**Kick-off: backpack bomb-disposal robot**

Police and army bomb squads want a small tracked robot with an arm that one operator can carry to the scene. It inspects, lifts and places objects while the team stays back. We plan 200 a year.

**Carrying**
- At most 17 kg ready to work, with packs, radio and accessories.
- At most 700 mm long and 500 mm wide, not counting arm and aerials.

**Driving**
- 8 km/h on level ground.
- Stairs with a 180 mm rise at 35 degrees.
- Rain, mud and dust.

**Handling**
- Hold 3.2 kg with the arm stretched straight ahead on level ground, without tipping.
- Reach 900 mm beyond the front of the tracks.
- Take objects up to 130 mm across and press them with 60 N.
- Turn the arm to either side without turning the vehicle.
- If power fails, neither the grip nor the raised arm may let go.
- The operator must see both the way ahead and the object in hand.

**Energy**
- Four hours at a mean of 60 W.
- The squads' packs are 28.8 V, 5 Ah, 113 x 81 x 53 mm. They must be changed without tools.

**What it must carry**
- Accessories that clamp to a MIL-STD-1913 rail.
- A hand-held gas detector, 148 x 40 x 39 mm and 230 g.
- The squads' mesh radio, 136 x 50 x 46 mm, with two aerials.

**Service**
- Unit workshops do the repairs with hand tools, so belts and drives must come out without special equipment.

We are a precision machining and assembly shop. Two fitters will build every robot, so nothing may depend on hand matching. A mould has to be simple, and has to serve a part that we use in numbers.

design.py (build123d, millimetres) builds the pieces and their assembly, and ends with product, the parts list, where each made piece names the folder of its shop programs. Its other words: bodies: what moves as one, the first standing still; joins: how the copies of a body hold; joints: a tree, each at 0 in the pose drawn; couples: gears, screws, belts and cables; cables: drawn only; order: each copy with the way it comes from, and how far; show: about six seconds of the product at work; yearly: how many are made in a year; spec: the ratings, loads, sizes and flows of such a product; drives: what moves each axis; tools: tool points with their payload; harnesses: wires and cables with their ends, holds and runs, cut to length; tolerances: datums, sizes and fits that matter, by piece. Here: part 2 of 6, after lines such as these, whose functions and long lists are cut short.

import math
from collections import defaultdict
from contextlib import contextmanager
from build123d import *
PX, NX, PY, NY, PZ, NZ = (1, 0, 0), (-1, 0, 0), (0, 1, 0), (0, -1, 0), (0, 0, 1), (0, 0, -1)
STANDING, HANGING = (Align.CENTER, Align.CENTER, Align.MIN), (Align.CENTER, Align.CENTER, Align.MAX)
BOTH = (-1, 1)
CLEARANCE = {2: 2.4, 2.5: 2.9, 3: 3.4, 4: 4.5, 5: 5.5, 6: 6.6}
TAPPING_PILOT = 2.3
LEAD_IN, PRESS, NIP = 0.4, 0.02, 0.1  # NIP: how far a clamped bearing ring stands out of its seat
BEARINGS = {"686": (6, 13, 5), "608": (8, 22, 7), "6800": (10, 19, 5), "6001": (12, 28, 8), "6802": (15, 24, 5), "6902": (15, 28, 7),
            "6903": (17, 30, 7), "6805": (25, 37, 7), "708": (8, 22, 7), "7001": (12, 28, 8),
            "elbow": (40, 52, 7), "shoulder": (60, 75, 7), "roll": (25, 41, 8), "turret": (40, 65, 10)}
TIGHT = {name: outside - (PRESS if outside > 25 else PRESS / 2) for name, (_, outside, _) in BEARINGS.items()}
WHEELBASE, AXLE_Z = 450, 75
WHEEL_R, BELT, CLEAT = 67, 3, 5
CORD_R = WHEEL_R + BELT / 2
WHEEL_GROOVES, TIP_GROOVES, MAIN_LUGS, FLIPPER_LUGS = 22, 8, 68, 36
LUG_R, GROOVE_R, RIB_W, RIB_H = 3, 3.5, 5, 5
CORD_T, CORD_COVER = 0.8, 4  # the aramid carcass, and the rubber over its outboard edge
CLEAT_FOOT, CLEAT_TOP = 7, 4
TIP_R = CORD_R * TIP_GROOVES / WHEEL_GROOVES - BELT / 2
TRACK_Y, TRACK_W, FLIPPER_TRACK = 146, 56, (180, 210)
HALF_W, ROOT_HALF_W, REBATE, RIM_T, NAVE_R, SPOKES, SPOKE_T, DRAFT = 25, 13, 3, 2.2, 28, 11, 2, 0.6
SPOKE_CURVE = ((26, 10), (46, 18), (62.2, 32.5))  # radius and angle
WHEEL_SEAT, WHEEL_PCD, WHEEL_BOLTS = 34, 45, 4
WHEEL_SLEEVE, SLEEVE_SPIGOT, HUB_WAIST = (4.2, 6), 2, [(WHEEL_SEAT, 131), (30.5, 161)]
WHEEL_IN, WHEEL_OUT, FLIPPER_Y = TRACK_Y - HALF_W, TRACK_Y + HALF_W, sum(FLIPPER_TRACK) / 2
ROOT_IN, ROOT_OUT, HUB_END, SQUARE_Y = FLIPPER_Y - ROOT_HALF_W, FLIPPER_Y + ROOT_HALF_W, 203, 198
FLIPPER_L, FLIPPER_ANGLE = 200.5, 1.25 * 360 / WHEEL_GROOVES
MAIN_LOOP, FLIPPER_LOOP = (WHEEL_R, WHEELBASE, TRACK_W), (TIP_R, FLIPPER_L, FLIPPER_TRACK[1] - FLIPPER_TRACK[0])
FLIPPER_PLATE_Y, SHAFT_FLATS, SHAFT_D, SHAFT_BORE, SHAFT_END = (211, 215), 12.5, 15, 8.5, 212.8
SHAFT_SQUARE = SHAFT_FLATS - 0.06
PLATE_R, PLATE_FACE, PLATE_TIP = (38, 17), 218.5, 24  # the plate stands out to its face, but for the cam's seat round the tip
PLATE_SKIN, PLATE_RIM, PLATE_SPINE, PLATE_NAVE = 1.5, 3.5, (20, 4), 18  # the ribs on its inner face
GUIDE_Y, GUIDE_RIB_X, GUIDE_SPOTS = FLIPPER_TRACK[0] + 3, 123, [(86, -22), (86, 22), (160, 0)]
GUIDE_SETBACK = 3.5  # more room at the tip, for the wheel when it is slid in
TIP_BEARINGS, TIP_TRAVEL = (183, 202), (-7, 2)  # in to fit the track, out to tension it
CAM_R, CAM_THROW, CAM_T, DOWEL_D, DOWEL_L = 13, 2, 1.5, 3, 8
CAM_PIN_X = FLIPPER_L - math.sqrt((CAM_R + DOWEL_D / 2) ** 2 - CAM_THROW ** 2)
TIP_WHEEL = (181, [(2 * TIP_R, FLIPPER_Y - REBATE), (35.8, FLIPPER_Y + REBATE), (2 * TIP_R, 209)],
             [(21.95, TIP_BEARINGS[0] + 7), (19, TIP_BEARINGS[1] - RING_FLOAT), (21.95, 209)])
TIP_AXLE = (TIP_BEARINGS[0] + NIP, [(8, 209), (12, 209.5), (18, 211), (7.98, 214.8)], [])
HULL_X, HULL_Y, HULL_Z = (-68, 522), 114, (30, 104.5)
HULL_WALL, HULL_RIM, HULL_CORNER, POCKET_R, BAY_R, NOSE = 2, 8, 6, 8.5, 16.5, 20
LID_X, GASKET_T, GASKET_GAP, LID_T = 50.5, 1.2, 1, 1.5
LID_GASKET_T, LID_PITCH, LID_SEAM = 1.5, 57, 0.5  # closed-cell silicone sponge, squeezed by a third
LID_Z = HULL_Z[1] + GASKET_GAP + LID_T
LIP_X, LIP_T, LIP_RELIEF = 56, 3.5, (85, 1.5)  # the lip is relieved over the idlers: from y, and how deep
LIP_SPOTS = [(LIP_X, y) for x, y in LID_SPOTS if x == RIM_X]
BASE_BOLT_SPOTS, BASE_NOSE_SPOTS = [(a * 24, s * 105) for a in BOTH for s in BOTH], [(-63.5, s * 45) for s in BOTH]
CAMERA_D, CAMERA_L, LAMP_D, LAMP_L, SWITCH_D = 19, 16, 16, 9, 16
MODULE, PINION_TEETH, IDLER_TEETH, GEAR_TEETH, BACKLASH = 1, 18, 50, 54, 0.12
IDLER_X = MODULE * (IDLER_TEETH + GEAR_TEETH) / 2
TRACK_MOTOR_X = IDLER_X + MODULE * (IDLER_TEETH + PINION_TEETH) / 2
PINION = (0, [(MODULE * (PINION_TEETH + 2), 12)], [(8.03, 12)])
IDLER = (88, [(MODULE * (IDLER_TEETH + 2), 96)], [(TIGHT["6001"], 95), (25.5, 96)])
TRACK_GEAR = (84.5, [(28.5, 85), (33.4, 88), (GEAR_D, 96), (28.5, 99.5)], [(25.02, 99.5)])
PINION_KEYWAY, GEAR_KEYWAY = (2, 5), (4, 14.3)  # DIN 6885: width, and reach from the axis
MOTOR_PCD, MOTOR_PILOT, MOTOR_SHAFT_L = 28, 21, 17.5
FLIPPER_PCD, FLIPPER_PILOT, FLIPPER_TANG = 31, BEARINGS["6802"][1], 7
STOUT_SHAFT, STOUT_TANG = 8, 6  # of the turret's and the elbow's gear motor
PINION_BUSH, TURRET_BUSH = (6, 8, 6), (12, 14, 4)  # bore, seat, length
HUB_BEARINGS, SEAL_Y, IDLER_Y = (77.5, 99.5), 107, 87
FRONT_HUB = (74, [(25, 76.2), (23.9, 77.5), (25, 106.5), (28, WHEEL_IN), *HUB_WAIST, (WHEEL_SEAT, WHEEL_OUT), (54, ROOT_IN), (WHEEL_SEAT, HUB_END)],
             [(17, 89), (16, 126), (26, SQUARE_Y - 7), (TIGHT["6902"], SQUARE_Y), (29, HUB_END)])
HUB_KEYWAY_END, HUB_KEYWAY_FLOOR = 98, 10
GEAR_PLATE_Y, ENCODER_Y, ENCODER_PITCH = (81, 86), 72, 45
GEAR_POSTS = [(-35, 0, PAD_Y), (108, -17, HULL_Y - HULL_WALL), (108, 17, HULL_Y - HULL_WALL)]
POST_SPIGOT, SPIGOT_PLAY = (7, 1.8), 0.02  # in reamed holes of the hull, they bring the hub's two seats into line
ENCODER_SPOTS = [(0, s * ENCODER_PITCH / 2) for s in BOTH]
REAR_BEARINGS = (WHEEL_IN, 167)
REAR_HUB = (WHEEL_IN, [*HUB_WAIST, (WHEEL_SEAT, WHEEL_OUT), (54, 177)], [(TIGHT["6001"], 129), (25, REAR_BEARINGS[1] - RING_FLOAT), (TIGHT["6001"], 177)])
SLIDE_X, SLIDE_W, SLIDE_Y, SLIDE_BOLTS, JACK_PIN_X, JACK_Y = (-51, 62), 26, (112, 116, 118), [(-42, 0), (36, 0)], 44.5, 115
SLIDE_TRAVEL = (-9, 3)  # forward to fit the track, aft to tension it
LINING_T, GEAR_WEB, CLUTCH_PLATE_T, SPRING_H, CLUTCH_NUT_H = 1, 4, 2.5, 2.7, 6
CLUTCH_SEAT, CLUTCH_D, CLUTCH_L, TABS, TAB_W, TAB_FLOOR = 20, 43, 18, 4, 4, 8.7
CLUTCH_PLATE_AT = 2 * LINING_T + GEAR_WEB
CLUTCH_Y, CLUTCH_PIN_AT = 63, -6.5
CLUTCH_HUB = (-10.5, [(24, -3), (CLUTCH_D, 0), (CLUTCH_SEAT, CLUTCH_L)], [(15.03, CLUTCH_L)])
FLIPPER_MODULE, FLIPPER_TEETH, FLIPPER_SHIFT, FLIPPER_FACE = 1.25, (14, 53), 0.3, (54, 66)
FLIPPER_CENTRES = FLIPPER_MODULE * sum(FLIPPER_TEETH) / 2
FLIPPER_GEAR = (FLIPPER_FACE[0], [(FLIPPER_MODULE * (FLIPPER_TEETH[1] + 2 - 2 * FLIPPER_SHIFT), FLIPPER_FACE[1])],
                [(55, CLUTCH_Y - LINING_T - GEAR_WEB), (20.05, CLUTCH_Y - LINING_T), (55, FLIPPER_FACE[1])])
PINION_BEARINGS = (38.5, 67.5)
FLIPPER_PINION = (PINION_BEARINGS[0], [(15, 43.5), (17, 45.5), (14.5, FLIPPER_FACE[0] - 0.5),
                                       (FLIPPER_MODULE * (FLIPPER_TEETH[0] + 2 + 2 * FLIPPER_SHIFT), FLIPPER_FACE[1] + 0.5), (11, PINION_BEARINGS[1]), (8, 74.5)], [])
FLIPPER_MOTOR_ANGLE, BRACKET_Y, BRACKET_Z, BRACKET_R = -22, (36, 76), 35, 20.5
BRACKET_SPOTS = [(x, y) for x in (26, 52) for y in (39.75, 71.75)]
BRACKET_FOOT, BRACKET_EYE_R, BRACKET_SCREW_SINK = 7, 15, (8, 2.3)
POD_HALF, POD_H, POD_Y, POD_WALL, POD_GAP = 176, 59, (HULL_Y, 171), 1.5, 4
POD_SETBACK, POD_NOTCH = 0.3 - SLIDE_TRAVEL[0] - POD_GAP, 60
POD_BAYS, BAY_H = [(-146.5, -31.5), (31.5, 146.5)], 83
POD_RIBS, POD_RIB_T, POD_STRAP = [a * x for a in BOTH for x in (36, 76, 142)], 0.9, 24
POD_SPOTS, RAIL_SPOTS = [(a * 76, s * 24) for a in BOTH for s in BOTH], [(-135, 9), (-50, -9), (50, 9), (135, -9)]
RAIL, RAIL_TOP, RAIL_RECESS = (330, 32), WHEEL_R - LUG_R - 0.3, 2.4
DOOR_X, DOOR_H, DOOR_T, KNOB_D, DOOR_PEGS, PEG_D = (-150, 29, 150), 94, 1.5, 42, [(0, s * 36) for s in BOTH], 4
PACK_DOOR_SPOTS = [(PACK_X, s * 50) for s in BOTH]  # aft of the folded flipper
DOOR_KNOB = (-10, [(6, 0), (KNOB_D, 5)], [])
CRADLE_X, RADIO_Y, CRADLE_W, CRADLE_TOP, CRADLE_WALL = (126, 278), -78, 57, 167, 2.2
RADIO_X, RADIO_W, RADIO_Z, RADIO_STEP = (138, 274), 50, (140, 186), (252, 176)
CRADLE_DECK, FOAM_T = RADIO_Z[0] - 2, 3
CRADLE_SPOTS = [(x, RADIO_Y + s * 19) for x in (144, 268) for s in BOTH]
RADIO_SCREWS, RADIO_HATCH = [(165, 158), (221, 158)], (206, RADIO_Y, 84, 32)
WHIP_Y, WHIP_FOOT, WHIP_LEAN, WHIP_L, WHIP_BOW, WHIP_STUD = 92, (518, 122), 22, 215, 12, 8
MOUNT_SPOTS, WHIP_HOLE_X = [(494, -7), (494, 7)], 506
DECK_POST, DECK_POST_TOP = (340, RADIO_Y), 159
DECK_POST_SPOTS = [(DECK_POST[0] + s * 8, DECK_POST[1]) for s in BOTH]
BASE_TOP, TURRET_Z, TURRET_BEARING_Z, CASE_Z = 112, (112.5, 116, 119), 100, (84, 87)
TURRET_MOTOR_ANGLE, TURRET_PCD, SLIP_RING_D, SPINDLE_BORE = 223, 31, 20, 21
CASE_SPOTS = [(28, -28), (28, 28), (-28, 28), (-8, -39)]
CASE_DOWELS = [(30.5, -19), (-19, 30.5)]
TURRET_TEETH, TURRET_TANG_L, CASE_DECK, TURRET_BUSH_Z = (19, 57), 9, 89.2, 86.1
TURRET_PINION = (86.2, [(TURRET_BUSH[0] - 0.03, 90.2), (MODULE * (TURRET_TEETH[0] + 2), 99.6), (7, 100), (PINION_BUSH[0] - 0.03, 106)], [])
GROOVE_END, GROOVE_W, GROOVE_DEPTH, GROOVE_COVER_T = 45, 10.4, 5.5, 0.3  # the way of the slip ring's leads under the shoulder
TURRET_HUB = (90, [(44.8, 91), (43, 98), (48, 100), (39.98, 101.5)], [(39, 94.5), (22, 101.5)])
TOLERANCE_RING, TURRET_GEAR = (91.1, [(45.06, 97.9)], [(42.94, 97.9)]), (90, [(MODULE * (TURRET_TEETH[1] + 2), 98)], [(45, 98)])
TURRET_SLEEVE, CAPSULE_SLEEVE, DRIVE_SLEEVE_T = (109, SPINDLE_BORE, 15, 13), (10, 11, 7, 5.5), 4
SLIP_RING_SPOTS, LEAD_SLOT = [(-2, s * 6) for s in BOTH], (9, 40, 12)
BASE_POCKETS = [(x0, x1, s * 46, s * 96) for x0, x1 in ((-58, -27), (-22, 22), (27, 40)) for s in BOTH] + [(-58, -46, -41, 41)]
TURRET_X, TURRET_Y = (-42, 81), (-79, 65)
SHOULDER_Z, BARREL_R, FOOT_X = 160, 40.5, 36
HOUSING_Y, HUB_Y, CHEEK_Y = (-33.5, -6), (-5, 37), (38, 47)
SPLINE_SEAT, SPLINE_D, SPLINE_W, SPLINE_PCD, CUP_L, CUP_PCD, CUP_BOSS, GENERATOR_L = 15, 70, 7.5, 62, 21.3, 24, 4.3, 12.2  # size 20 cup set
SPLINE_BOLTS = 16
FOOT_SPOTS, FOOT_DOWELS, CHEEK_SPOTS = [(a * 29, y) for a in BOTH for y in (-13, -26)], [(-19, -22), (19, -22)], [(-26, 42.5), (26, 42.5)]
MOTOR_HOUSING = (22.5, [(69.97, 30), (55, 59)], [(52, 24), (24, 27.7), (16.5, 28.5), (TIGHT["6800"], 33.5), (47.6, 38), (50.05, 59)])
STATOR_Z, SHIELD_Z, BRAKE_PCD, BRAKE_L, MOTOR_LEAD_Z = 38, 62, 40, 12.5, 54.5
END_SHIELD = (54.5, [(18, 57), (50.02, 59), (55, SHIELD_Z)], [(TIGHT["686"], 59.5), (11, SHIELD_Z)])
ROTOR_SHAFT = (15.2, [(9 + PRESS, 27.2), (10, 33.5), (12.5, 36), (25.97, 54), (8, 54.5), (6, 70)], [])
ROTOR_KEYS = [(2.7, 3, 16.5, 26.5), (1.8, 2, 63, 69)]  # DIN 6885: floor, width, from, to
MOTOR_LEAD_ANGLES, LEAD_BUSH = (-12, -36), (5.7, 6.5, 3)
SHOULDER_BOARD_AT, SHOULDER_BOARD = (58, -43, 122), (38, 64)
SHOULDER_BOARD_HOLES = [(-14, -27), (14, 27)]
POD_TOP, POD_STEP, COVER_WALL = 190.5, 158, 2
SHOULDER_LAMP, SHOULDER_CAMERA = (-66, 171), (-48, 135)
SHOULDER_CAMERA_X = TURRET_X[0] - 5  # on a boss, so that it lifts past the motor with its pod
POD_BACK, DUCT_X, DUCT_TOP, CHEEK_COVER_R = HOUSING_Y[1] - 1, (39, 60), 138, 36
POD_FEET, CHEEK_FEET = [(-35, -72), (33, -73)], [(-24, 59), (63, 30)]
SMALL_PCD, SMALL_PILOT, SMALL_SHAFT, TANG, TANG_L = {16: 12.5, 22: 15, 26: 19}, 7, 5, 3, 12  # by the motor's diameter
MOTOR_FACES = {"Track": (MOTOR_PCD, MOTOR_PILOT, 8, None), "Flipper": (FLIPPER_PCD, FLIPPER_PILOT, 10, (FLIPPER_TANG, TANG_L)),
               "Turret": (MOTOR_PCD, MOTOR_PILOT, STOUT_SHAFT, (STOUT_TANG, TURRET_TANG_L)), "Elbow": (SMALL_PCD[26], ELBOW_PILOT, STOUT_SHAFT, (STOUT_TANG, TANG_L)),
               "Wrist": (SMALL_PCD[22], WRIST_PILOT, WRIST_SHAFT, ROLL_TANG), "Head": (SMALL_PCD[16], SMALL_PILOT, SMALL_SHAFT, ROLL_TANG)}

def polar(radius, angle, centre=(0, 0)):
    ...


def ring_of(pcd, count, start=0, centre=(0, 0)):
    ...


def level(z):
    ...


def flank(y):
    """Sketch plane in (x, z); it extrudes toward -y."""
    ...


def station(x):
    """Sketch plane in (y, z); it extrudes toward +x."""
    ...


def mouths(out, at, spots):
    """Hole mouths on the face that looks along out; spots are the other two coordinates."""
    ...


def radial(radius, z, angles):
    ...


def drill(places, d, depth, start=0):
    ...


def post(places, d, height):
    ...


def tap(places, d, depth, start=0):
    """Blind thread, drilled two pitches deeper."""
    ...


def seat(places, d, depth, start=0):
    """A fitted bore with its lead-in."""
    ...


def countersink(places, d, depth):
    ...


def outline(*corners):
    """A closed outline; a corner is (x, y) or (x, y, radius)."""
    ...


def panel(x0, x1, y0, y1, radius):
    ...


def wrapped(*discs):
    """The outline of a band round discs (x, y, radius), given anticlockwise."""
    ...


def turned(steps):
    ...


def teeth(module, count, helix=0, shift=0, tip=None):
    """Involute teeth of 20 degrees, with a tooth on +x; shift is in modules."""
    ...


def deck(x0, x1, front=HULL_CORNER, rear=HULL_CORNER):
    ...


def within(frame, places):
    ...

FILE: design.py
def wheel_half(width, draft):
    """Two halves back to back make a wheel, and their rebates the groove for the track's rib."""
    with BuildSketch() as rim:
        Circle(WHEEL_R)
        with PolarLocations(WHEEL_R, WHEEL_GROOVES):
            Circle(GROOVE_R, mode=Mode.SUBTRACT)
    with BuildLine() as spoke:
        ThreePointArc(*[polar(*point) for point in SPOKE_CURVE])
    with BuildSketch(level(REBATE)) as windows:
        Circle(WHEEL_R - RIM_T)
        with PolarLocations(WHEEL_R, WHEEL_GROOVES):
            Circle(GROOVE_R + RIM_T, mode=Mode.SUBTRACT)
        Circle(NAVE_R, mode=Mode.SUBTRACT)
        with PolarLocations(0, SPOKES):
            SlotArc(spoke.wire(), SPOKE_T, mode=Mode.SUBTRACT)
    with BuildLine() as between_bolts:
        CenterArc((0, 0), (NAVE_R + WHEEL_SEAT / 2) / 2, 21, 48)
    with BuildSketch() as cores:
        Circle(WHEEL_SEAT / 2 + 0.35)
        with PolarLocations(0, WHEEL_BOLTS):
            SlotArc(between_bolts.wire(), 6, mode=Mode.ADD)
        with PolarLocations(WHEEL_PCD / 2, WHEEL_BOLTS):
            Circle(WHEEL_SLEEVE[1] / 2 + 0.3)
    with BuildPart() as wheel:
        extrude(level(width) * rim.sketch, width - REBATE, dir=NZ, taper=draft)
        Cone(NAVE_R - 0.6, NAVE_R - 0.4, REBATE, align=STANDING)
        extrude(windows.sketch, width - REBATE + 1, dir=PZ, taper=draft, mode=Mode.SUBTRACT)
        extrude(cores.sketch, width + 1, dir=PZ, taper=draft, mode=Mode.SUBTRACT)
    return wheel.part


def make_wheel_half():
    return wheel_half(HALF_W, DRAFT)


def make_root_wheel_half():
    return wheel_half(ROOT_HALF_W, 2 * DRAFT)


def track_stations(small, span, count):
    """Even places along the cord of a track round a main wheel and a wheel of radius small, looking outward."""
    cord = small + BELT / 2
    lean = math.degrees(math.acos((CORD_R - cord) / span))
    wrap, straight = CORD_R * math.radians(180 - lean), span * math.sin(math.radians(lean))
    half = wrap + straight + cord * math.radians(lean)
    places = []
    for k in range(count):
        run = 2 * half * min(k, count - k) / count
        if run <= wrap:
            angle = 180 - math.degrees(run / CORD_R)
            x, y = polar(CORD_R, angle)
        elif run <= wrap + straight:
            angle = lean
            x, y = polar(run - wrap, lean - 90, polar(CORD_R, lean))
        else:
            angle = math.degrees((half - run) / cord)
            x, y = polar(cord, angle, (span, 0))
        way = 1 if 2 * k <= count else -1
        places.append(Pos(x, way * y) * Rot(0, 0, way * angle))
    return places


def carcass(small, span, width):
    """The endless aramid band that carries a track's pull and keeps its pitch; it stands in the mould on its inboard edge."""
    outer, inner = (wrapped((0, 0, CORD_R + s * CORD_T / 2), (span, 0, small + BELT / 2 + s * CORD_T / 2)) for s in (1, -1))
    with BuildPart() as band:
        extrude(level(-width / 2) * (outer - inner), width - CORD_COVER)
    return band.part


def track(small, span, width, lugs):
    """A cleated belt with drive lugs and a guide rib, cured round its carcass."""
    loop = lambda grow: wrapped((0, 0, WHEEL_R + grow), (span, 0, small + grow))
    places = track_stations(small, span, lugs)
    cleat = outline((0, -CLEAT_FOOT / 2), (BELT / 2 + CLEAT, -CLEAT_TOP / 2), (BELT / 2 + CLEAT, CLEAT_TOP / 2), (0, CLEAT_FOOT / 2))
    back, inside, rib = loop(BELT), loop(0), loop(-RIB_H)
    with BuildPart() as belt:
        with BuildSketch(level(-width / 2)):
            add(back)
            add(inside, mode=Mode.SUBTRACT)
            with Locations(*places[::2]):
                add(cleat)
            with Locations(*[place * Pos(-BELT / 2, 0) for place in places]):
                Circle(LUG_R)
        extrude(amount=width)
        with BuildSketch(level(-RIB_W / 2)):
            add(inside)
            add(rib, mode=Mode.SUBTRACT)
        extrude(amount=RIB_W)
        add(carcass(small, span, width), mode=Mode.SUBTRACT)
    return belt.part


def make_main_track():
    return track(*MAIN_LOOP, MAIN_LUGS)


def make_flipper_track():
    return track(*FLIPPER_LOOP, FLIPPER_LUGS)


def spur_gear(blank, module, count, keyway=None, shift=0):
    start, length = blank[0], blank[1][-1][1] - blank[0]
    with BuildPart() as gear:
        revolve(turned(blank), Axis.Z)
        extrude(level(start) * teeth(module, count, shift=shift), length, mode=Mode.INTERSECT)
        if keyway:
            with Locations((0, 0, start)):
                Box(keyway[1], keyway[0], length, align=(Align.MIN, Align.CENTER, Align.MIN), mode=Mode.SUBTRACT)
    return gear.part


def make_pinion():
    return spur_gear(PINION, MODULE, PINION_TEETH, PINION_KEYWAY)


def make_idler_gear():
    with BuildPart() as gear:
        add(spur_gear(IDLER, MODULE, IDLER_TEETH))
        drill(mouths(NZ, IDLER[0], ring_of(37, 10)), 5.5, 8)  # lightening holes
    return gear.part


def make_track_gear():
    return spur_gear(TRACK_GEAR, MODULE, GEAR_TEETH, GEAR_KEYWAY)


def make_flipper_gear():
    return spur_gear(FLIPPER_GEAR, FLIPPER_MODULE, FLIPPER_TEETH[1], shift=-FLIPPER_SHIFT)


def tang_socket(z, shaft, flats, depth):
    """A closed socket for a motor's tang."""
    with BuildSketch(level(z)) as mouth:
        RectangleRounded(flats + 0.04, shaft + 0.2, 1.6)
    extrude(mouth.sketch, depth, mode=Mode.SUBTRACT)


def make_flipper_pinion():
    start, outside, _ = FLIPPER_PINION
    gaps = Circle(outside[3][0] / 2 + 1) - teeth(FLIPPER_MODULE, FLIPPER_TEETH[0], shift=FLIPPER_SHIFT)
    with BuildPart() as pinion:
        revolve(turned(FLIPPER_PINION), Axis.Z)
        extrude(level(outside[2][1]) * gaps, outside[3][1] - outside[2][1], dir=PZ, mode=Mode.SUBTRACT)
        tang_socket(start, MOTOR_FACES["Flipper"][2], FLIPPER_TANG, TANG_L)
    return pinion.part


def keyseat(floor, width, z0, z1):
    """The outline of a round-ended keyseat on a shaft's +x side."""
    with BuildSketch(station(floor)) as slot:
        with Locations((0, (z0 + z1) / 2)):
            SlotOverall(z1 - z0, width, rotation=90)
    return slot.sketch


def make_front_hub():
    with BuildPart() as hub:
        revolve(turned(FRONT_HUB), Axis.Z)
        drill(mouths(PZ, ROOT_IN, ring_of(WHEEL_PCD, 2 * WHEEL_BOLTS)), 4, ROOT_IN - WHEEL_OUT)
        drill(mouths(NZ, WHEEL_OUT, ring_of(WHEEL_PCD, WHEEL_BOLTS)) + mouths(PZ, ROOT_IN, ring_of(WHEEL_PCD, WHEEL_BOLTS, 45)), WHEEL_SLEEVE[1] + 0.05, SLEEVE_SPIGOT)
        extrude(keyseat(HUB_KEYWAY_FLOOR, GEAR_KEYWAY[0], FRONT_HUB[0] - 3, HUB_KEYWAY_END), 3, mode=Mode.SUBTRACT)
    return hub.part


def make_gear_plate():
    inner, outer = GEAR_PLATE_Y
    motor = (TRACK_MOTOR_X, 0)
    with BuildPart() as plate:
        extrude(level(inner) * wrapped((GEAR_POSTS[0][0], 0, 5), (0, 0, 27), (*GEAR_POSTS[1][:2], 5), (*GEAR_POSTS[2][:2], 5), (0, 0, 27)), outer - inner)
        post(mouths(NZ, HUB_BEARINGS[0], [(0, 0)]), 53, inner - HUB_BEARINGS[0])
        seat(mouths(NZ, HUB_BEARINGS[0], [(0, 0)]), TIGHT["6805"], 7)
        collar = mouths(PZ, outer + 1.6, [(0, 0)])  # the gear nests here until the hub is pushed through it
        post(collar, 38, 1.6)
        seat(collar, 34, outer - inner)
        post(mouths(NZ, ENCODER_Y, ENCODER_SPOTS), 6.5, HUB_BEARINGS[0] - ENCODER_Y)
        tap(mouths(NZ, ENCODER_Y, ENCODER_SPOTS), 3, 7)
        for x, v, y in GEAR_POSTS:
            with Locations((x, v)):
                add(plain((outer - 1, [(9.6, y), (POST_SPIGOT[0] - SPIGOT_PLAY, y + POST_SPIGOT[1])], [])))
            tap(mouths(PZ, y + POST_SPIGOT[1], [(x, v)]), 4, 11)
        stub = mouths(PZ, IDLER_Y + 7.9, [(IDLER_X, 0)])
        post(mouths(PZ, IDLER_Y, [(IDLER_X, 0)]), 16, IDLER_Y - outer)
        post(stub, 12, 7.9)
        drill(stub, 5, IDLER_Y + 7.9 - inner)
        seat(mouths(NZ, inner, [motor]), MOTOR_PILOT, outer - inner)
        seat(mouths(NZ, inner, [(flipper_motor_spot()[0], 0)]), 5.02, outer - inner)  # for the flipper bracket's pin
        countersink(mouths(PZ, outer, ring_of(MOTOR_PCD, 4, 45, motor)), 3, outer - inner)
    return plate.part


def make_rear_hub():
    with BuildPart() as hub:
        revolve(turned(REAR_HUB), Axis.Z)
        drill(mouths(NZ, WHEEL_OUT, ring_of(WHEEL_PCD, WHEEL_BOLTS)), 4, 6)
    return hub.part


def slot_between(x0, x1, width):
    with BuildSketch() as slot:
        SlotCenterPoint(((x0 + x1) / 2, 0), (x1, 0), width)
    return slot.sketch


def make_rear_axle():
    """A stub on a slide. A jack screw in its tail bears on a pin of the hull and tensions the track; two screws then clamp it."""
    end, (back, face, tail), (slack, taut) = REAR_BEARINGS[1] + 7.9, SLIDE_Y, SLIDE_TRAVEL
    (fore, _), (aft, _) = SLIDE_BOLTS
    with BuildPart() as stub:
        extrude(level(back) * panel(*SLIDE_X, -SLIDE_W / 2, SLIDE_W / 2, 6), tail - back)
        with Locations((JACK_PIN_X + 6, 0, face)):
            Box(120, SLIDE_W, tail - face, align=(Align.MAX, Align.CENTER, Align.MIN), mode=Mode.SUBTRACT)
        for first, last in ((fore, fore), (aft, JACK_PIN_X)):
            extrude(level(back) * slot_between(first - taut, last - slack, CLEARANCE[5]), tail - back, mode=Mode.SUBTRACT)
        drill(mouths(PX, SLIDE_X[1], [(0, JACK_Y)]), 3, 8)
        post(mouths(PZ, WHEEL_IN, [(0, 0)]), 16, WHEEL_IN - face)
        revolve(turned((face, [(12, end)], [])), Axis.Z)
        tap(mouths(PZ, end, [(0, 0)]), 5, 11)
    return stub.part


def make_flipper_shaft():
    with BuildPart() as shaft:
        revolve(turned((-SHAFT_END, [(SHAFT_D, SHAFT_END)], [])), Axis.Z)
        for side in BOTH:
            with BuildSketch(level(side * SQUARE_Y)):
                Circle(SHAFT_D)
                Rectangle(SHAFT_SQUARE, SHAFT_SQUARE, mode=Mode.SUBTRACT)
            extrude(amount=side * (SHAFT_END - SQUARE_Y), mode=Mode.SUBTRACT)
        Hole(SHAFT_BORE / 2)
        drill(mouths(PZ, SHAFT_END, [(0, 0)]) + mouths(NZ, -SHAFT_END, [(0, 0)]), 10, 19)
        drill(radial(SHAFT_D / 2, CLUTCH_Y - CLUTCH_PIN_AT, [90]), 5, SHAFT_D)
    return shaft.part


def tab_slots():
    for k in range(TABS):
        extrude(Rot(0, 0, k * 360 / TABS) * keyseat(TAB_FLOOR, TAB_W, CLUTCH_PLATE_AT - 3, CLUTCH_L + 3), 2, mode=Mode.SUBTRACT)


def make_clutch_hub():
    with BuildPart() as hub:
        revolve(turned(CLUTCH_HUB), Axis.Z)
        tab_slots()
        drill(radial(12, CLUTCH_PIN_AT, [90]), 5, 24)
    return hub.part


def make_clutch_lining():
    with BuildPart() as lining:
        Cylinder(CLUTCH_D / 2, LINING_T, align=STANDING)
        Hole(CLUTCH_SEAT / 2 + 0.15)
    return lining.part


def make_clutch_plate():
    with BuildPart() as plate:
        with BuildSketch():
            Circle(CLUTCH_D / 2)
            Circle(CLUTCH_SEAT / 2 + 0.15, mode=Mode.SUBTRACT)
            with PolarLocations(TAB_FLOOR + 0.2, TABS):
                Rectangle(3, TAB_W - 0.3, align=(Align.MIN, Align.CENTER))
        extrude(amount=CLUTCH_PLATE_T)
    return plate.part


def flipper_motor_spot():
    return polar(FLIPPER_CENTRES, FLIPPER_MOTOR_ANGLE, (0, AXLE_Z))


def make_flipper_bracket():
    """Two walls on one foot, with a bearing of the pinion in each; the inner wall reaches round the flippers' shaft."""
    (x, z), (near, far), shaft = flipper_motor_spot(), BRACKET_Y, (0, AXLE_Z)
    inner, outer, pad = PINION_BEARINGS[0] + BEARINGS["6802"][2], PINION_BEARINGS[1], GEAR_PLATE_Y[0]
    bolts = ring_of(FLIPPER_PCD, 4, 45, (x, z))
    with BuildPart() as bracket:
        with BuildSketch(flank(far)):
            with Locations((x, z)):
                Circle(BRACKET_R)
                Rectangle(2 * BRACKET_R, z - BRACKET_Z, align=(Align.CENTER, Align.MAX))
        extrude(amount=far - near)
        with BuildSketch(flank(pad)):  # the pad for the gear plate's pin
            with Locations((x, z)):
                Circle(BRACKET_R)
            add(panel(x - 7, x + 7, z + 10, z + 2 * BRACKET_R, 2), mode=Mode.INTERSECT)
        extrude(amount=pad - far)
        with Locations((x, inner, BRACKET_Z + BRACKET_FOOT)):
            Box(2 * BRACKET_R, outer - inner, 3 * BRACKET_R, align=(Align.CENTER, Align.MIN, Align.MIN), mode=Mode.SUBTRACT)
        extrude(flank(inner) * wrapped((x, z, BRACKET_R), (*shaft, BRACKET_EYE_R), (x - BRACKET_R, BRACKET_Z + 3, 3)), inner - near)
        seat(mouths(NY, near, [(x, z)]), TIGHT["6802"], inner - near)
        seat(mouths(NY, near, [shaft]), TIGHT["6802"], BEARINGS["6802"][2])
        drill(mouths(NY, near, [shaft]), 22, inner - near)
        seat(mouths(NY, outer, [(x, z)]), *BEARINGS["608"][1:])
        drill(mouths(PY, far, [(x, z)]), 19, far - outer)
        drill(mouths(PY, pad, [(x, AXLE_Z)]), 5 - PRESS, pad - outer)
        countersink(mouths(PY, inner, bolts), 3, inner - near)
        drill(mouths(PY, far, bolts), 7, far - outer)  # for the countersink, the screws and their key
        tap(mouths(NZ, BRACKET_Z, BRACKET_SPOTS), 4, 6.4)
    return bracket.part


def make_flipper_plate():
    (inner, outer), (root, tip), cross, end = FLIPPER_PLATE_Y, PLATE_R, GUIDE_SPOTS[0][0], GUIDE_SPOTS[-1][0] - 6
    with BuildSketch(level(inner)) as pockets:
        add(wrapped((0, 0, root - PLATE_RIM), (FLIPPER_L, 0, tip - PLATE_RIM)))
        Rectangle(2 * end, 2 * root, mode=Mode.INTERSECT)
        Circle(PLATE_NAVE, mode=Mode.SUBTRACT)
        add(wrapped((0, 0, PLATE_SPINE[0] / 2), (cross, 0, PLATE_SPINE[1] / 2)), mode=Mode.SUBTRACT)
        add(slot_between(cross, end, PLATE_SPINE[1]), mode=Mode.SUBTRACT)
        with Locations((cross, 0)):
            Rectangle(9, 2 * root, mode=Mode.SUBTRACT)
        fillet(pockets.vertices().filter_by_position(Axis.X, PLATE_NAVE / 2, end + 1), 5.2)
    with BuildPart() as plate:
        extrude(level(inner) * wrapped((0, 0, root), (FLIPPER_L, 0, tip)), PLATE_FACE - inner)
        drill(mouths(PZ, PLATE_FACE, [(FLIPPER_L + PLATE_TIP, 0)]), 4 * PLATE_TIP, PLATE_FACE - outer)
        chamfer(plate.edges().group_by(Axis.Z)[-1], 1)
        extrude(pockets.sketch, PLATE_FACE - PLATE_SKIN - inner, mode=Mode.SUBTRACT)
        post(mouths(NZ, SQUARE_Y + 1, [(0, 0)]), 26, inner - SQUARE_Y - 1)
        post(mouths(NZ, SQUARE_Y, [(0, 0)]), 19, 1)
        with BuildSketch(level(SQUARE_Y)):
            Circle(SHAFT_D / 2 + 0.1)
            Rectangle(SHAFT_FLATS, SHAFT_FLATS, mode=Mode.INTERSECT)
        extrude(amount=PLATE_FACE - SQUARE_Y, mode=Mode.SUBTRACT)
        drill(mouths(PZ, PLATE_FACE, [(0, 0)]), 19, PLATE_FACE - outer + 2)
        extrude(level(inner) * slot_between(*[FLIPPER_L + x for x in TIP_TRAVEL], 8.05), outer - inner, mode=Mode.SUBTRACT)
        drill(mouths(PZ, outer, [(CAM_PIN_X, 0)]), DOWEL_D - PRESS, outer - inner)
        drill(mouths(PZ, outer, GUIDE_SPOTS), CLEARANCE[3], outer - inner)
        drill(mouths(PZ, PLATE_FACE, GUIDE_SPOTS), 6.2, PLATE_FACE - outer)
    return plate.part


def make_tip_cam():
    """Turned against the plate's pin with a pin spanner, it pushes the tip axle out and tensions the track."""
    with BuildPart() as cam:
        with BuildSketch():
            with Locations((0, CAM_THROW)):
                Circle(CAM_R)
                with PolarLocations(9, 2):
                    Circle(1.25, mode=Mode.SUBTRACT)
            Circle(2.6, mode=Mode.SUBTRACT)
        extrude(amount=CAM_T)
    return cam.part


def make_flipper_guide():
    """Backs both runs of the flipper's track between its wheels."""
    near, far = GUIDE_Y, FLIPPER_PLATE_Y[0]
    with BuildPart() as guide:
        extrude(level(near) * guide_outline(LUG_R + 0.5, 4), FLIPPER_Y - REBATE - near, taper=1)
        extrude(level(near) * guide_outline(RIB_H + 0.1, 4.6), far - near, taper=DRAFT)
        extrude(level(far) * guide_outline(RIB_H + 1.9, 6.4), far - near - 2, dir=NZ, taper=DRAFT, mode=Mode.SUBTRACT)
        rib = outline((GUIDE_RIB_X - 0.9, near), (GUIDE_RIB_X + 0.9, near), (GUIDE_RIB_X + 0.6, far - 1), (GUIDE_RIB_X - 0.6, far - 1))
        extrude(flank(0) * rib, 36.5, both=True)
        with Locations(*mouths(PZ, far, GUIDE_SPOTS)):
            Cone(3.7, 3.3, far - near - 1, align=HANGING)
            Cone(TAPPING_PILOT / 2 - 0.1, TAPPING_PILOT / 2 + 0.05, 11, align=HANGING, mode=Mode.SUBTRACT)
        add(guide_cores(), mode=Mode.SUBTRACT)
    return guide.part


def guide_outline(inset, gap):
    with BuildSketch() as shape:
        add(wrapped((0, 0, WHEEL_R - inset), (FLIPPER_L, 0, TIP_R - inset)))
        Circle(WHEEL_R + gap, mode=Mode.SUBTRACT)
        with Locations((FLIPPER_L - GUIDE_SETBACK, 0)):
            Circle(TIP_R + gap, mode=Mode.SUBTRACT)
        fillet(shape.vertices().filter_by(lambda corner: abs(corner.Y) > 1), 8 - gap)
    return shape.sketch


def guide_cores():
    with BuildPart() as cores:
        with Locations(*[(*spot, GUIDE_Y) for spot in GUIDE_SPOTS]):
            Cone(2.1, 1.8, 15, align=STANDING)
    return cores.part


def make_tip_wheel():
    near, width = TIP_WHEEL[0], TIP_WHEEL[1][-1][1] - TIP_WHEEL[0]
    with BuildPart() as wheel:
        revolve(turned(TIP_WHEEL), Axis.Z)
        drill(mouths(NZ, near, ring_of(2 * TIP_R, TIP_GROOVES)), 2 * GROOVE_R + 0.6, width)
        drill(mouths(NZ, near, ring_of(29, TIP_GROOVES, 180 / TIP_GROOVES)), 4, width)
    return wheel.part


def make_tip_axle():
    with BuildPart() as pin:
        revolve(turned(TIP_AXLE), Axis.Z)
        tap(mouths(NZ, TIP_AXLE[0], [(0, 0)]) + mouths(PZ, TIP_AXLE[1][-1][1], [(0, 0)]), 5, 11.2)
    return pin.part


def make_side_pod():
    with BuildPart() as pod:
        add(side_pod_moulding())
        for side in BOTH:
            drill(within(rail_seat(side), mouths(PZ, 1, RAIL_SPOTS)), CLEARANCE[3], POD_WALL + 2)
    return pod.part


def pod_body(inset):
    relief, ends = WHEEL_R + POD_GAP + inset, [(-WHEELBASE / 2, 0), (WHEELBASE / 2 - POD_SETBACK, 0)]
    with BuildPart() as body:
        with BuildSketch(level(POD_Y[0])):
            with Locations((-POD_SETBACK / 2, 0)):
                Rectangle(2 * (POD_HALF - inset) - POD_SETBACK, 2 * (POD_H - inset))
            with Locations(ends[1]):
                Rectangle(2 * relief, POD_NOTCH + 2 * inset, mode=Mode.SUBTRACT)
            with Locations(*ends):
                Circle(relief, mode=Mode.SUBTRACT)
        extrude(amount=POD_Y[1] - POD_Y[0] - inset, taper=DRAFT)
    return body.part


def pod_bays(wall):
    """The stowage bay and the pack's bay; they open outward."""
    with BuildPart() as bays:
        for x0, x1 in POD_BAYS:
            extrude(level(POD_Y[1]) * panel(x0 - wall, x1 + wall, -BAY_H / 2 - wall, BAY_H / 2 + wall, 3 + wall), POD_Y[1] - POD_Y[0], dir=NZ, taper=DRAFT)
    return bays.part


def pod_ribs():
    """Webs between the rail's shelf and the bays: they make a box girder of the pod's edge."""
    (back, face), draft = POD_Y, math.tan(math.radians(0.5))
    with BuildPart() as ribs:
        for x in POD_RIBS:
            root = POD_RIB_T / 2 + (face - back) * draft
            extrude(flank(0) * outline((x - POD_RIB_T / 2, back), (x + POD_RIB_T / 2, back), (x + root, face), (x - root, face)), POD_H, both=True)
        add(pod_body(POD_WALL / 2), mode=Mode.INTERSECT)
    return ribs.part


def side_pod_moulding():
    """Fills the track's loop, and holds a pack. It is a wet space: pack and plug are sealed themselves."""
    (back, face), wall = POD_Y, POD_WALL
    with BuildPart() as pod:
        add(pod_body(0))
        add(pod_body(wall), mode=Mode.SUBTRACT)
        add(pod_ribs())
        add(pod_bays(wall))
        add(pod_bays(0), mode=Mode.SUBTRACT)
        with Locations(*[(x, 0, back) for x, _ in POD_SPOTS[::2]]):  # the straps by which it is screwed on
            Box(POD_STRAP, BAY_H, 3, align=STANDING)
        countersink(mouths(PZ, back + 3, POD_SPOTS), 4, 3)
        with Locations(*mouths(PZ, face, PACK_DOOR_SPOTS)):
            Cone(4.2, 4.4, 8, align=HANGING)
        drill(mouths(PZ, face, PACK_DOOR_SPOTS), 5, 8)
        with Locations((0, 0, face)):
            Box(14, BAY_H + 12, 2.6, align=HANGING)
            Cone(6.3, 6.5, 11, align=HANGING)
        drill(mouths(PZ, face, [(0, 0)]), 7, 11)
        post(mouths(PZ, face + DOOR_T, DOOR_PEGS), PEG_D, DOOR_T)
    return pod.part


def rail_seat(side):
    """The pod's drafted underside, in the pod's frame."""
    return Pos(0, side * POD_H, POD_Y[0]) * Rot(side * DRAFT, 0, 0) * Pos(0, 0, TRACK_Y - POD_Y[0]) * Rot(-90 * side, 0, 0)


def door_outline(end, seam):
    return outline((end, -DOOR_H / 2, 8), (seam, -DOOR_H / 2, 2), (seam, DOOR_H / 2, 2), (end, DOOR_H / 2, 8))


def make_pod_door():
    with BuildPart() as door:
        with BuildSketch():
            add(door_outline(DOOR_X[0], DOOR_X[1] - 0.5))
            Circle(CLEARANCE[6] / 2, mode=Mode.SUBTRACT)
            with Locations(*DOOR_PEGS):
                Circle(PEG_D / 2 + 0.25, mode=Mode.SUBTRACT)
        extrude(amount=DOOR_T)
    return door.part


def make_pack_door():
    with BuildPart() as door:
        with BuildSketch():
            add(door_outline(DOOR_X[2], DOOR_X[1] + 0.5))
            with Locations(*PACK_DOOR_SPOTS):
                Circle(7.5)
                Circle(CLEARANCE[4] / 2, mode=Mode.SUBTRACT)
        extrude(amount=DOOR_T)
    return door.part


def make_pack_pad():
    """Lies between the pack and the pod's screws, and presses the pack against the door."""
    with BuildPart() as pad:
        with BuildSketch():
            RectangleRounded(19, 70, 2)
        extrude(amount=GASKET_T)
    return pad.part


def make_door_knob():
    with BuildPart() as knob:
        revolve(turned(DOOR_KNOB), Axis.Z)
        drill(mouths(PZ, DOOR_KNOB[1][-1][1], ring_of(22, 2)), 14, 3.5)  # finger holes
    return knob.part


def make_track_rail():
    thick = RAIL_TOP - POD_H
    screws = mouths(PZ, thick, RAIL_SPOTS)
    with BuildPart() as rail:
        with BuildSketch():
            RectangleRounded(*RAIL, 6)
        extrude(amount=thick)
        chamfer(rail.edges().group_by(Axis.Z)[-1], 2)
        with Locations((0, 0, thick)):
            Box(RAIL[0], RIB_W + 2, RAIL_RECESS, align=HANGING, mode=Mode.SUBTRACT)
        drill(screws, CLEARANCE[3], thick)
        drill(screws, 6.5, RAIL_RECESS)
    return rail.part


def make_radio_cradle():
    with BuildPart() as cradle:
        add(cradle_form())
        drill(radio_screws(), CLEARANCE[4], 5, -1)
    return cradle.part


def radio_screws():
    foot = Pos(0, RADIO_Y - CRADLE_W / 2, LID_Z) * Rot(-DRAFT, 0, 0)
    return within(foot, mouths(NY, 0, [(x, z - LID_Z) for x, z in RADIO_SCREWS]))


def cradle_body(wall):
    (x0, x1), half, top = CRADLE_X, CRADLE_W / 2 - wall, CRADLE_TOP - wall
    with BuildPart() as body:
        extrude(level(LID_Z) * panel(x0 + wall, x1 - wall, RADIO_Y - half, RADIO_Y + half, 5 - wall), top - LID_Z, taper=DRAFT)
        extrude(flank(RADIO_Y) * outline((x0 + wall, top - 8), (x0 + wall + 8, top), (x0 + wall, top)), CRADLE_W, both=True, mode=Mode.SUBTRACT)
    return body.part


def radio_pocket(wall):
    grow = 0.6 + wall
    with BuildPart() as pocket:
        shape = panel(RADIO_X[0] - grow, RADIO_X[1] + grow + wall, RADIO_Y - RADIO_W / 2 - grow - wall, RADIO_Y + RADIO_W / 2 + grow + wall, 3)
        extrude(level(CRADLE_TOP) * shape, CRADLE_TOP - CRADLE_DECK + wall, dir=NZ, taper=DRAFT)
    return pocket.part


def cradle_room():
    """The hollow under the deck, between the wells of the four screws."""
    with BuildPart() as room:
        add(cradle_body(CRADLE_WALL))
        add(radio_pocket(CRADLE_WALL), mode=Mode.SUBTRACT)
        with Locations(*[(*spot, LID_Z) for spot in CRADLE_SPOTS]):
            Cone(3.3, 4.5, CRADLE_DECK - LID_Z, align=STANDING, mode=Mode.SUBTRACT)
            Cylinder(TAPPING_PILOT / 2, 10, align=STANDING)
    return room.part


def cradle_form():
    with BuildPart() as cradle:
        add(cradle_body(0))
        add(radio_pocket(0), mode=Mode.SUBTRACT)
        add(cradle_room(), mode=Mode.SUBTRACT)
        with Locations(*mouths(PZ, CRADLE_DECK, CRADLE_SPOTS)):
            Cone(1.9, 2.6, CRADLE_DECK - LID_Z - 12, align=HANGING, mode=Mode.SUBTRACT)
        with BuildSketch(level(CRADLE_DECK)):
            with Locations(RADIO_HATCH[:2]):
                RectangleRounded(*RADIO_HATCH[2:], 6)
        extrude(amount=-CRADLE_WALL, mode=Mode.SUBTRACT)
    return cradle.part

def make_radio_gasket():
    length, width = RADIO_HATCH[2:]
    with BuildPart() as gasket:
        with BuildSketch():
            RectangleRounded(length + 14, width + 14, 13)
            RectangleRounded(length, width, 6, mode=Mode.SUBTRACT)
        extrude(amount=FOAM_T)
    return gasket.part


def whip_foot():
    return Pos(WHIP_FOOT[0], 0, WHIP_FOOT[1]) * Rot(0, WHIP_LEAN, 0)


def make_whip_mount():
    aft, fore = polar(11, -WHIP_LEAN, WHIP_FOOT), polar(-12, -WHIP_LEAN, WHIP_FOOT)
    inner = lambda along: polar(3, -WHIP_LEAN - 90, polar(along, -WHIP_LEAN, WHIP_FOOT))
    with BuildPart() as mount:
        extrude(flank(0) * outline((488, LID_Z), (HULL_X[1], LID_Z), (*aft, 2), (*fore, 3), (488, LID_Z + 12, 3)), 12, both=True)
        extrude(flank(0) * outline((WHIP_HOLE_X - 7, LID_Z), (HULL_X[1] - 2.8, LID_Z), inner(6.7), inner(-9)), 7.8, both=True, mode=Mode.SUBTRACT)
        drill([whip_foot()], 8.3, 4)
        drill(mouths(NZ, LID_Z, MOUNT_SPOTS), TAPPING_PILOT, 10)
    return mount.part


def make_deck_post():
    """A fairlead for payload cables, behind the radio."""
    x, y = DECK_POST
    with BuildPart() as fairlead:
        extrude(flank(y) * outline((x - 13, LID_Z), (x + 13, LID_Z), (x + 8, DECK_POST_TOP, 3), (x - 8, DECK_POST_TOP, 3)), 5, both=True)
        extrude(flank(y) * wrapped((x, LID_Z + 16, 5), (x, DECK_POST_TOP - 9, 4.5)), 5, both=True, mode=Mode.SUBTRACT)
        drill(mouths(NZ, LID_Z, DECK_POST_SPOTS), TAPPING_PILOT, 10)
    return fairlead.part


def turret_motor_spot():
    return polar(MODULE * sum(TURRET_TEETH) / 2, TURRET_MOTOR_ANGLE)


def make_arm_base():
    bottom, boss, centre = HULL_Z[1], TURRET_BEARING_Z + NIP, [(0, 0)]
    with BuildPart() as base:
        extrude(level(bottom) * deck(HULL_X[0], LID_X - LID_SEAM, rear=2), BASE_TOP - bottom)
        chamfer(base.edges().group_by(Axis.Z)[-1], 0.6)
        for pocket in BASE_POCKETS:
            extrude(level(bottom) * panel(*pocket, 5.5), 5.5, mode=Mode.SUBTRACT)
        post(mouths(NZ, boss, centre), 88, bottom - boss)
        with BuildSketch(level(bottom)):  # the lip that carries the lid
            with Locations((LID_X + 1, 0)):
                RectangleRounded(20, 2 * (HULL_Y - HULL_RIM) - 0.3, 3)
            with Locations((LID_X - 20, 0)):
                Rectangle(30, 62)
        extrude(amount=-LIP_T)
        with Locations(*[(LID_X, s * (LIP_RELIEF[0] + 15), bottom - LIP_T) for s in BOTH]):
            Box(30, 30, LIP_RELIEF[1], align=STANDING, mode=Mode.SUBTRACT)
        seat(mouths(NZ, boss, [turret_motor_spot()]), PINION_BUSH[1], PINION_BUSH[2] + 1)
        seat(mouths(NZ, boss, centre), 65, 10 - NIP)
        seat(mouths(NZ, boss, centre), 53.4, 3, 10 - NIP)  # for the O-ring
        countersink(mouths(PZ, BASE_TOP, BASE_BOLT_SPOTS), 6, BASE_TOP - bottom)
        countersink(mouths(PZ, BASE_TOP, BASE_NOSE_SPOTS), 3, BASE_TOP - bottom)
        tap(mouths(NZ, boss, CASE_SPOTS), 4, 8.2)
        drill(mouths(NZ, boss, CASE_DOWELS), DOWEL_D + 0.02, 4)
        drill(mouths(PZ, bottom, LIP_SPOTS), 3, LIP_T)
    return base.part


def make_turret_gear_case():
    """Clamps the turret bearing's outer ring and carries the motor and the slip ring."""
    bottom, floor = CASE_Z
    motor, top = turret_motor_spot(), TURRET_BEARING_Z
    with BuildPart() as case:
        extrude(level(bottom) * wrapped(*[(*spot, 6) for spot in CASE_SPOTS[:3]], (*motor, 20.5), (*CASE_SPOTS[3], 6)), top - bottom)
        drill(mouths(PZ, top, [(0, 0)]), TURRET_GEAR[1][0][0] + 1.5, top - CASE_DECK)
        drill(mouths(PZ, top, [motor]), 36, top - CASE_DECK)
        drill(mouths(PZ, top, [(0, 0)]), 39, top - floor)
        seat(mouths(NZ, bottom, [motor]), MOTOR_PILOT, TURRET_BUSH_Z - bottom)
        drill(mouths(NZ, bottom, [motor]), TURRET_BUSH[1], CASE_DECK - bottom)
        extrude(level(bottom) * slot_between(*LEAD_SLOT), floor - bottom + 0.5, mode=Mode.SUBTRACT)  # for the slip ring's leads
        countersink(mouths(NZ, bottom, SLIP_RING_SPOTS), 2, floor - bottom)
        countersink(mouths(PZ, CASE_DECK, ring_of(MOTOR_PCD, 4, 45, motor)), 3, CASE_DECK - bottom)
        drill(mouths(NZ, bottom, CASE_SPOTS), CLEARANCE[4], top - bottom)
        drill(mouths(NZ, bottom, CASE_SPOTS), 8, 7)
        drill(mouths(PZ, top, CASE_DOWELS), DOWEL_D - PRESS, 6)
    return case.part


def make_turret_gear():
    return spur_gear(TURRET_GEAR, MODULE, TURRET_TEETH[1])


def make_turret_pinion():
    with BuildPart() as pinion:
        add(spur_gear(TURRET_PINION, MODULE, TURRET_TEETH[0]))
        tang_socket(TURRET_PINION[0], STOUT_SHAFT, STOUT_TANG, TURRET_TANG_L)
    return pinion.part


def drive_sleeve(outside, bore, flats):
    with BuildPart() as sleeve:
        Cylinder(outside / 2 - 0.05, DRIVE_SLEEVE_T, align=STANDING)
        with BuildSketch():
            Circle(bore / 2)
            Rectangle(bore, flats, mode=Mode.INTERSECT)
        extrude(amount=DRIVE_SLEEVE_T, mode=Mode.SUBTRACT)
    return sleeve.part


def make_turret_sleeve():
    return drive_sleeve(*TURRET_SLEEVE[1:])


def make_capsule_sleeve():
    return drive_sleeve(*CAPSULE_SLEEVE[1:])


def groove_rebate(play=0):
    return wrapped((0, 0, 14 - play), (35, 0, 8.5 - play))


def make_groove_cover():
    """Roofs the turret's bore and its cable groove as far as the duct."""
    with BuildPart() as cover:
        with BuildSketch():
            add(groove_rebate(0.15))
            Rectangle(2 * (DUCT_X[0] + COVER_WALL), 40, mode=Mode.INTERSECT)
        extrude(amount=GROOVE_COVER_T)
    return cover.part


def make_turret_hub():
    with BuildPart() as hub:
        revolve(turned(TURRET_HUB), Axis.Z)
        with PolarLocations(TURRET_PCD / 2, 6, 30):
            Cylinder(CLEARANCE[4] / 2, BASE_TOP, align=STANDING, mode=Mode.SUBTRACT)
    return hub.part


def make_turret():
    (x0, x1), (y0, y1), (low, under, top) = TURRET_X, TURRET_Y, TURRET_Z
    end = TURRET_HUB[1][-1][1] + 0.1
    bosses = within(Pos(SHOULDER_BOARD_AT), mouths(PZ, 0, SHOULDER_BOARD_HOLES))
    with BuildPart() as turret:
        extrude(level(under) * outline((x0, y0, 6), (x1, y0, 10), (x1, 0, 10), (68, y1, 8), (x0, y1, 6)), top - under)
        extrude(level(low) * panel(-37, 52, -34, 50, 6), under - low)
        revolve(turned((end, [(40, TURRET_BEARING_Z + 10), (50, under)], [])), Axis.Z)
        drill(mouths(PZ, top, [(0, 0)]), SPINDLE_BORE, top - end)
        extrude(level(top) * slot_between(0, GROOVE_END, GROOVE_W), -GROOVE_DEPTH, mode=Mode.SUBTRACT)
        extrude(level(top) * groove_rebate(), -GROOVE_COVER_T, mode=Mode.SUBTRACT)
        tap(mouths(NZ, end, ring_of(TURRET_PCD, 6, 30)), 4, 10.2)
        countersink(mouths(NZ, low, FOOT_SPOTS + CHEEK_SPOTS), 5, top - low)
        drill(mouths(PZ, top, FOOT_DOWELS), 5 - PRESS, top - low)
        post(bosses, 7, SHOULDER_BOARD_AT[2] - top)
        drill(bosses, 3, SHOULDER_BOARD_AT[2] - under)
        drill(mouths(PZ, top, POD_FEET + CHEEK_FEET), CLEARANCE[3], top - under)
    return turret.part


def pedestal():
    """A barrel on a flat foot, as the turret's two side plates have."""
    with BuildSketch() as shape:
        with BuildLine():
            right, left = polar(BARREL_R, -6, (0, SHOULDER_Z)), polar(BARREL_R, 186, (0, SHOULDER_Z))
            Polyline(left, (-FOOT_X, TURRET_Z[2]), (FOOT_X, TURRET_Z[2]), right)
            ThreePointArc(right, (0, SHOULDER_Z + BARREL_R), left)
        make_face()
    return shape.sketch


def make_reducer_housing():
    (near, far), centre = HOUSING_Y, (0, SHOULDER_Z)
    with BuildPart() as housing:
        extrude(flank(far) * pedestal(), far - near)
        post(mouths(PY, HUB_Y[0], [centre]), 64, HUB_Y[0] - far)
        post(mouths(PY, HUB_Y[0] + 7, [centre]), 60, 7)
        chamfer(housing.edges().group_by(Axis.Y)[-1], LEAD_IN)
        web = outline((0, TURRET_Z[2]), (BARREL_R, TURRET_Z[2]), (BARREL_R, SHOULDER_Z), (0, SHOULDER_Z))
        extrude(flank(POD_BACK) * web, 3)  # it meets the pod's back wall
        extrude(flank(far) * outline((0, DUCT_TOP), (FOOT_X, DUCT_TOP), (BARREL_R, POD_STEP - 8), (BARREL_R, SHOULDER_Z), (0, SHOULDER_Z)), far - near)  # and its roof
        seat(mouths(NY, near, [centre]), SPLINE_D, -near - SPLINE_SEAT)
        drill(mouths(NY, near, [centre]), 53, 40)
        tap(mouths(NY, -SPLINE_SEAT, ring_of(SPLINE_PCD, SPLINE_BOLTS, 0, centre)), 3, 6)
        tap(mouths(NZ, TURRET_Z[2], FOOT_SPOTS), 5, 11)
        drill(mouths(NZ, TURRET_Z[2], FOOT_DOWELS), 5.02, 6.5)
    return housing.part


def cheek_body():
    with BuildPart() as body:
        extrude(flank(CHEEK_Y[1]) * pedestal(), CHEEK_Y[1] - CHEEK_Y[0])
        chamfer(body.edges().group_by(Axis.Y)[-1].sort_by(Axis.Z)[1:], 1.5)
    return body.part


def make_shoulder_cheek():
    (near, far), centre = CHEEK_Y, (0, SHOULDER_Z)
    with BuildLine() as arc:
        CenterArc((0, 0), 27, -55, 110)
    with BuildPart() as cheek:
        add(cheek_body())
        with BuildSketch(flank(near)):  # lightening pockets
            with Locations(centre):
                with PolarLocations(0, 2):
                    SlotArc(arc.wire(), 17)
        extrude(amount=2.5 + near - far, mode=Mode.SUBTRACT)
        seat(mouths(NY, near, [centre]), TIGHT["6903"], 7)
        drill(mouths(NY, near, [centre]), 27, far - near)
        drill(mouths(PY, far, ring_of(ENCODER_PITCH, 2, 90, centre)), 3, far - near)
        tap(mouths(NZ, TURRET_Z[2], CHEEK_SPOTS), 5, 11)
    return cheek.part


def make_motor_housing():
    with BuildPart() as housing:
        revolve(turned(MOTOR_HOUSING), Axis.Z)
        drill(mouths(NZ, MOTOR_HOUSING[0], ring_of(SPLINE_PCD, SPLINE_BOLTS)), CLEARANCE[3], SPLINE_W)
        drill(radial(28, MOTOR_LEAD_Z, MOTOR_LEAD_ANGLES), LEAD_BUSH[1], 4)
    return housing.part


def make_end_shield():
    with BuildPart() as shield:
        revolve(turned(END_SHIELD), Axis.Z)
        drill(mouths(PZ, SHIELD_Z, ring_of(BRAKE_PCD, 3, 90)), 3, 5)
    return shield.part


def make_rotor_shaft():
    with BuildPart() as shaft:
        revolve(turned(ROTOR_SHAFT), Axis.Z)
        for key in ROTOR_KEYS:
            extrude(keyseat(*key), 2, mode=Mode.SUBTRACT)
    return shaft.part


def shoulder_pod_body(wall):
    (x0, x1), y0, z0 = TURRET_X, TURRET_Y[0] + wall, TURRET_Z[2]
    with BuildPart() as body:
        side = outline((x0 + wall, z0), (x1 - wall, z0), (x1 - wall, POD_STEP - wall, 8 - wall), (31 - wall, POD_STEP - wall, 3 + wall),
                       (31 - wall, POD_TOP - wall, 24 - wall), (x0 + wall, POD_TOP - wall, 8 - wall))
        extrude(flank(POD_BACK - wall) * side, POD_BACK - wall - y0)
        fillet(body.edges().group_by(Axis.Y)[0].sort_by(Axis.Z)[1:], 2.5 - wall)
    return body.part


def make_shoulder_pod():
    """Covers the shoulder's motor, brake and board, and carries a camera and a lamp."""
    deck_z, camera = TURRET_Z[2], mouths(NX, SHOULDER_CAMERA_X, [SHOULDER_CAMERA])
    with BuildPart() as pod:
        add(shoulder_pod_body(0))
        add(shoulder_pod_body(COVER_WALL), mode=Mode.SUBTRACT)
        with Locations((BARREL_R, HOUSING_Y[0], SHOULDER_Z)):  # it ends against the reducer housing
            Box(100, 100, 100, align=(Align.MAX, Align.MIN, Align.CENTER), mode=Mode.SUBTRACT)
        with BuildSketch(flank(HOUSING_Y[0])):  # the flange that lies on the housing's face, open below for the motor
            with Locations((0, SHOULDER_Z)):
                Circle(BARREL_R - 1)
            add(outline((TURRET_X[0] + 1, deck_z), (0, deck_z), (0, POD_TOP - 1), (TURRET_X[0] + 1, POD_TOP - 1, 7)))
            add(wrapped((0, 0, 28.2), (0, SHOULDER_Z, 28.2)), mode=Mode.SUBTRACT)
            Rectangle(BARREL_R, POD_STEP - COVER_WALL, align=Align.MIN, mode=Mode.SUBTRACT)
        extrude(amount=COVER_WALL)
        extrude(flank(POD_BACK) * duct_section(COVER_WALL), COVER_WALL, mode=Mode.SUBTRACT)
        with Locations((BARREL_R, POD_BACK, deck_z)):
            Box(4, 2 * COVER_WALL, DUCT_TOP - COVER_WALL - deck_z, align=STANDING, mode=Mode.SUBTRACT)
        post(camera, CAMERA_D + 5, TURRET_X[0] - SHOULDER_CAMERA_X)
        drill(mouths(NX, TURRET_X[0], [SHOULDER_LAMP]), LAMP_D, 4)
        drill(camera, CAMERA_D, CAMERA_L)
        with Locations((TURRET_X[0] - 1, SHOULDER_LAMP[0], SHOULDER_LAMP[1] + 11)):  # the lamp's brow
            Box(5, 20, 2)
        screws = mouths(NZ, TURRET_Z[2], POD_FEET)
        with Locations(*screws):
            Box(11, 11, 10, align=HANGING)
        drill(screws, TAPPING_PILOT, 8.5)
    return pod.part


def duct_section(wall):
    (x0, x1), z0 = DUCT_X, TURRET_Z[2]
    return outline((x0 + wall, z0), (x1 - wall, z0), (x1 - wall, DUCT_TOP - wall, 4 - wall), (x0 + wall, DUCT_TOP - wall))


def cheek_cover_side(wall, front=TURRET_X[0]):
    r, z0, aft = 4 - wall, TURRET_Z[2], DUCT_X[1] - 4
    with BuildSketch() as side:
        add(wrapped((0, SHOULDER_Z, CHEEK_COVER_R - wall), (-28, z0 - 5, r), (aft, z0 - 5, r), (aft, DUCT_TOP - 4, r)))
        with Locations((front, z0)):
            Rectangle(120, 120, align=Align.MIN, mode=Mode.INTERSECT)
    return side.sketch


def cheek_cover_body(wall):
    far = TURRET_Y[1] - wall
    with BuildPart() as body:
        extrude(flank(far) * cheek_cover_side(wall), far - CHEEK_Y[1] - wall / 2)
        fillet(body.edges().group_by(Axis.Y)[-1].sort_by(Axis.Z)[1:], 3 - wall)
        extrude(flank(CHEEK_Y[1] + 2) * duct_section(wall), CHEEK_Y[1] + 2 - POD_BACK)
    return body.part
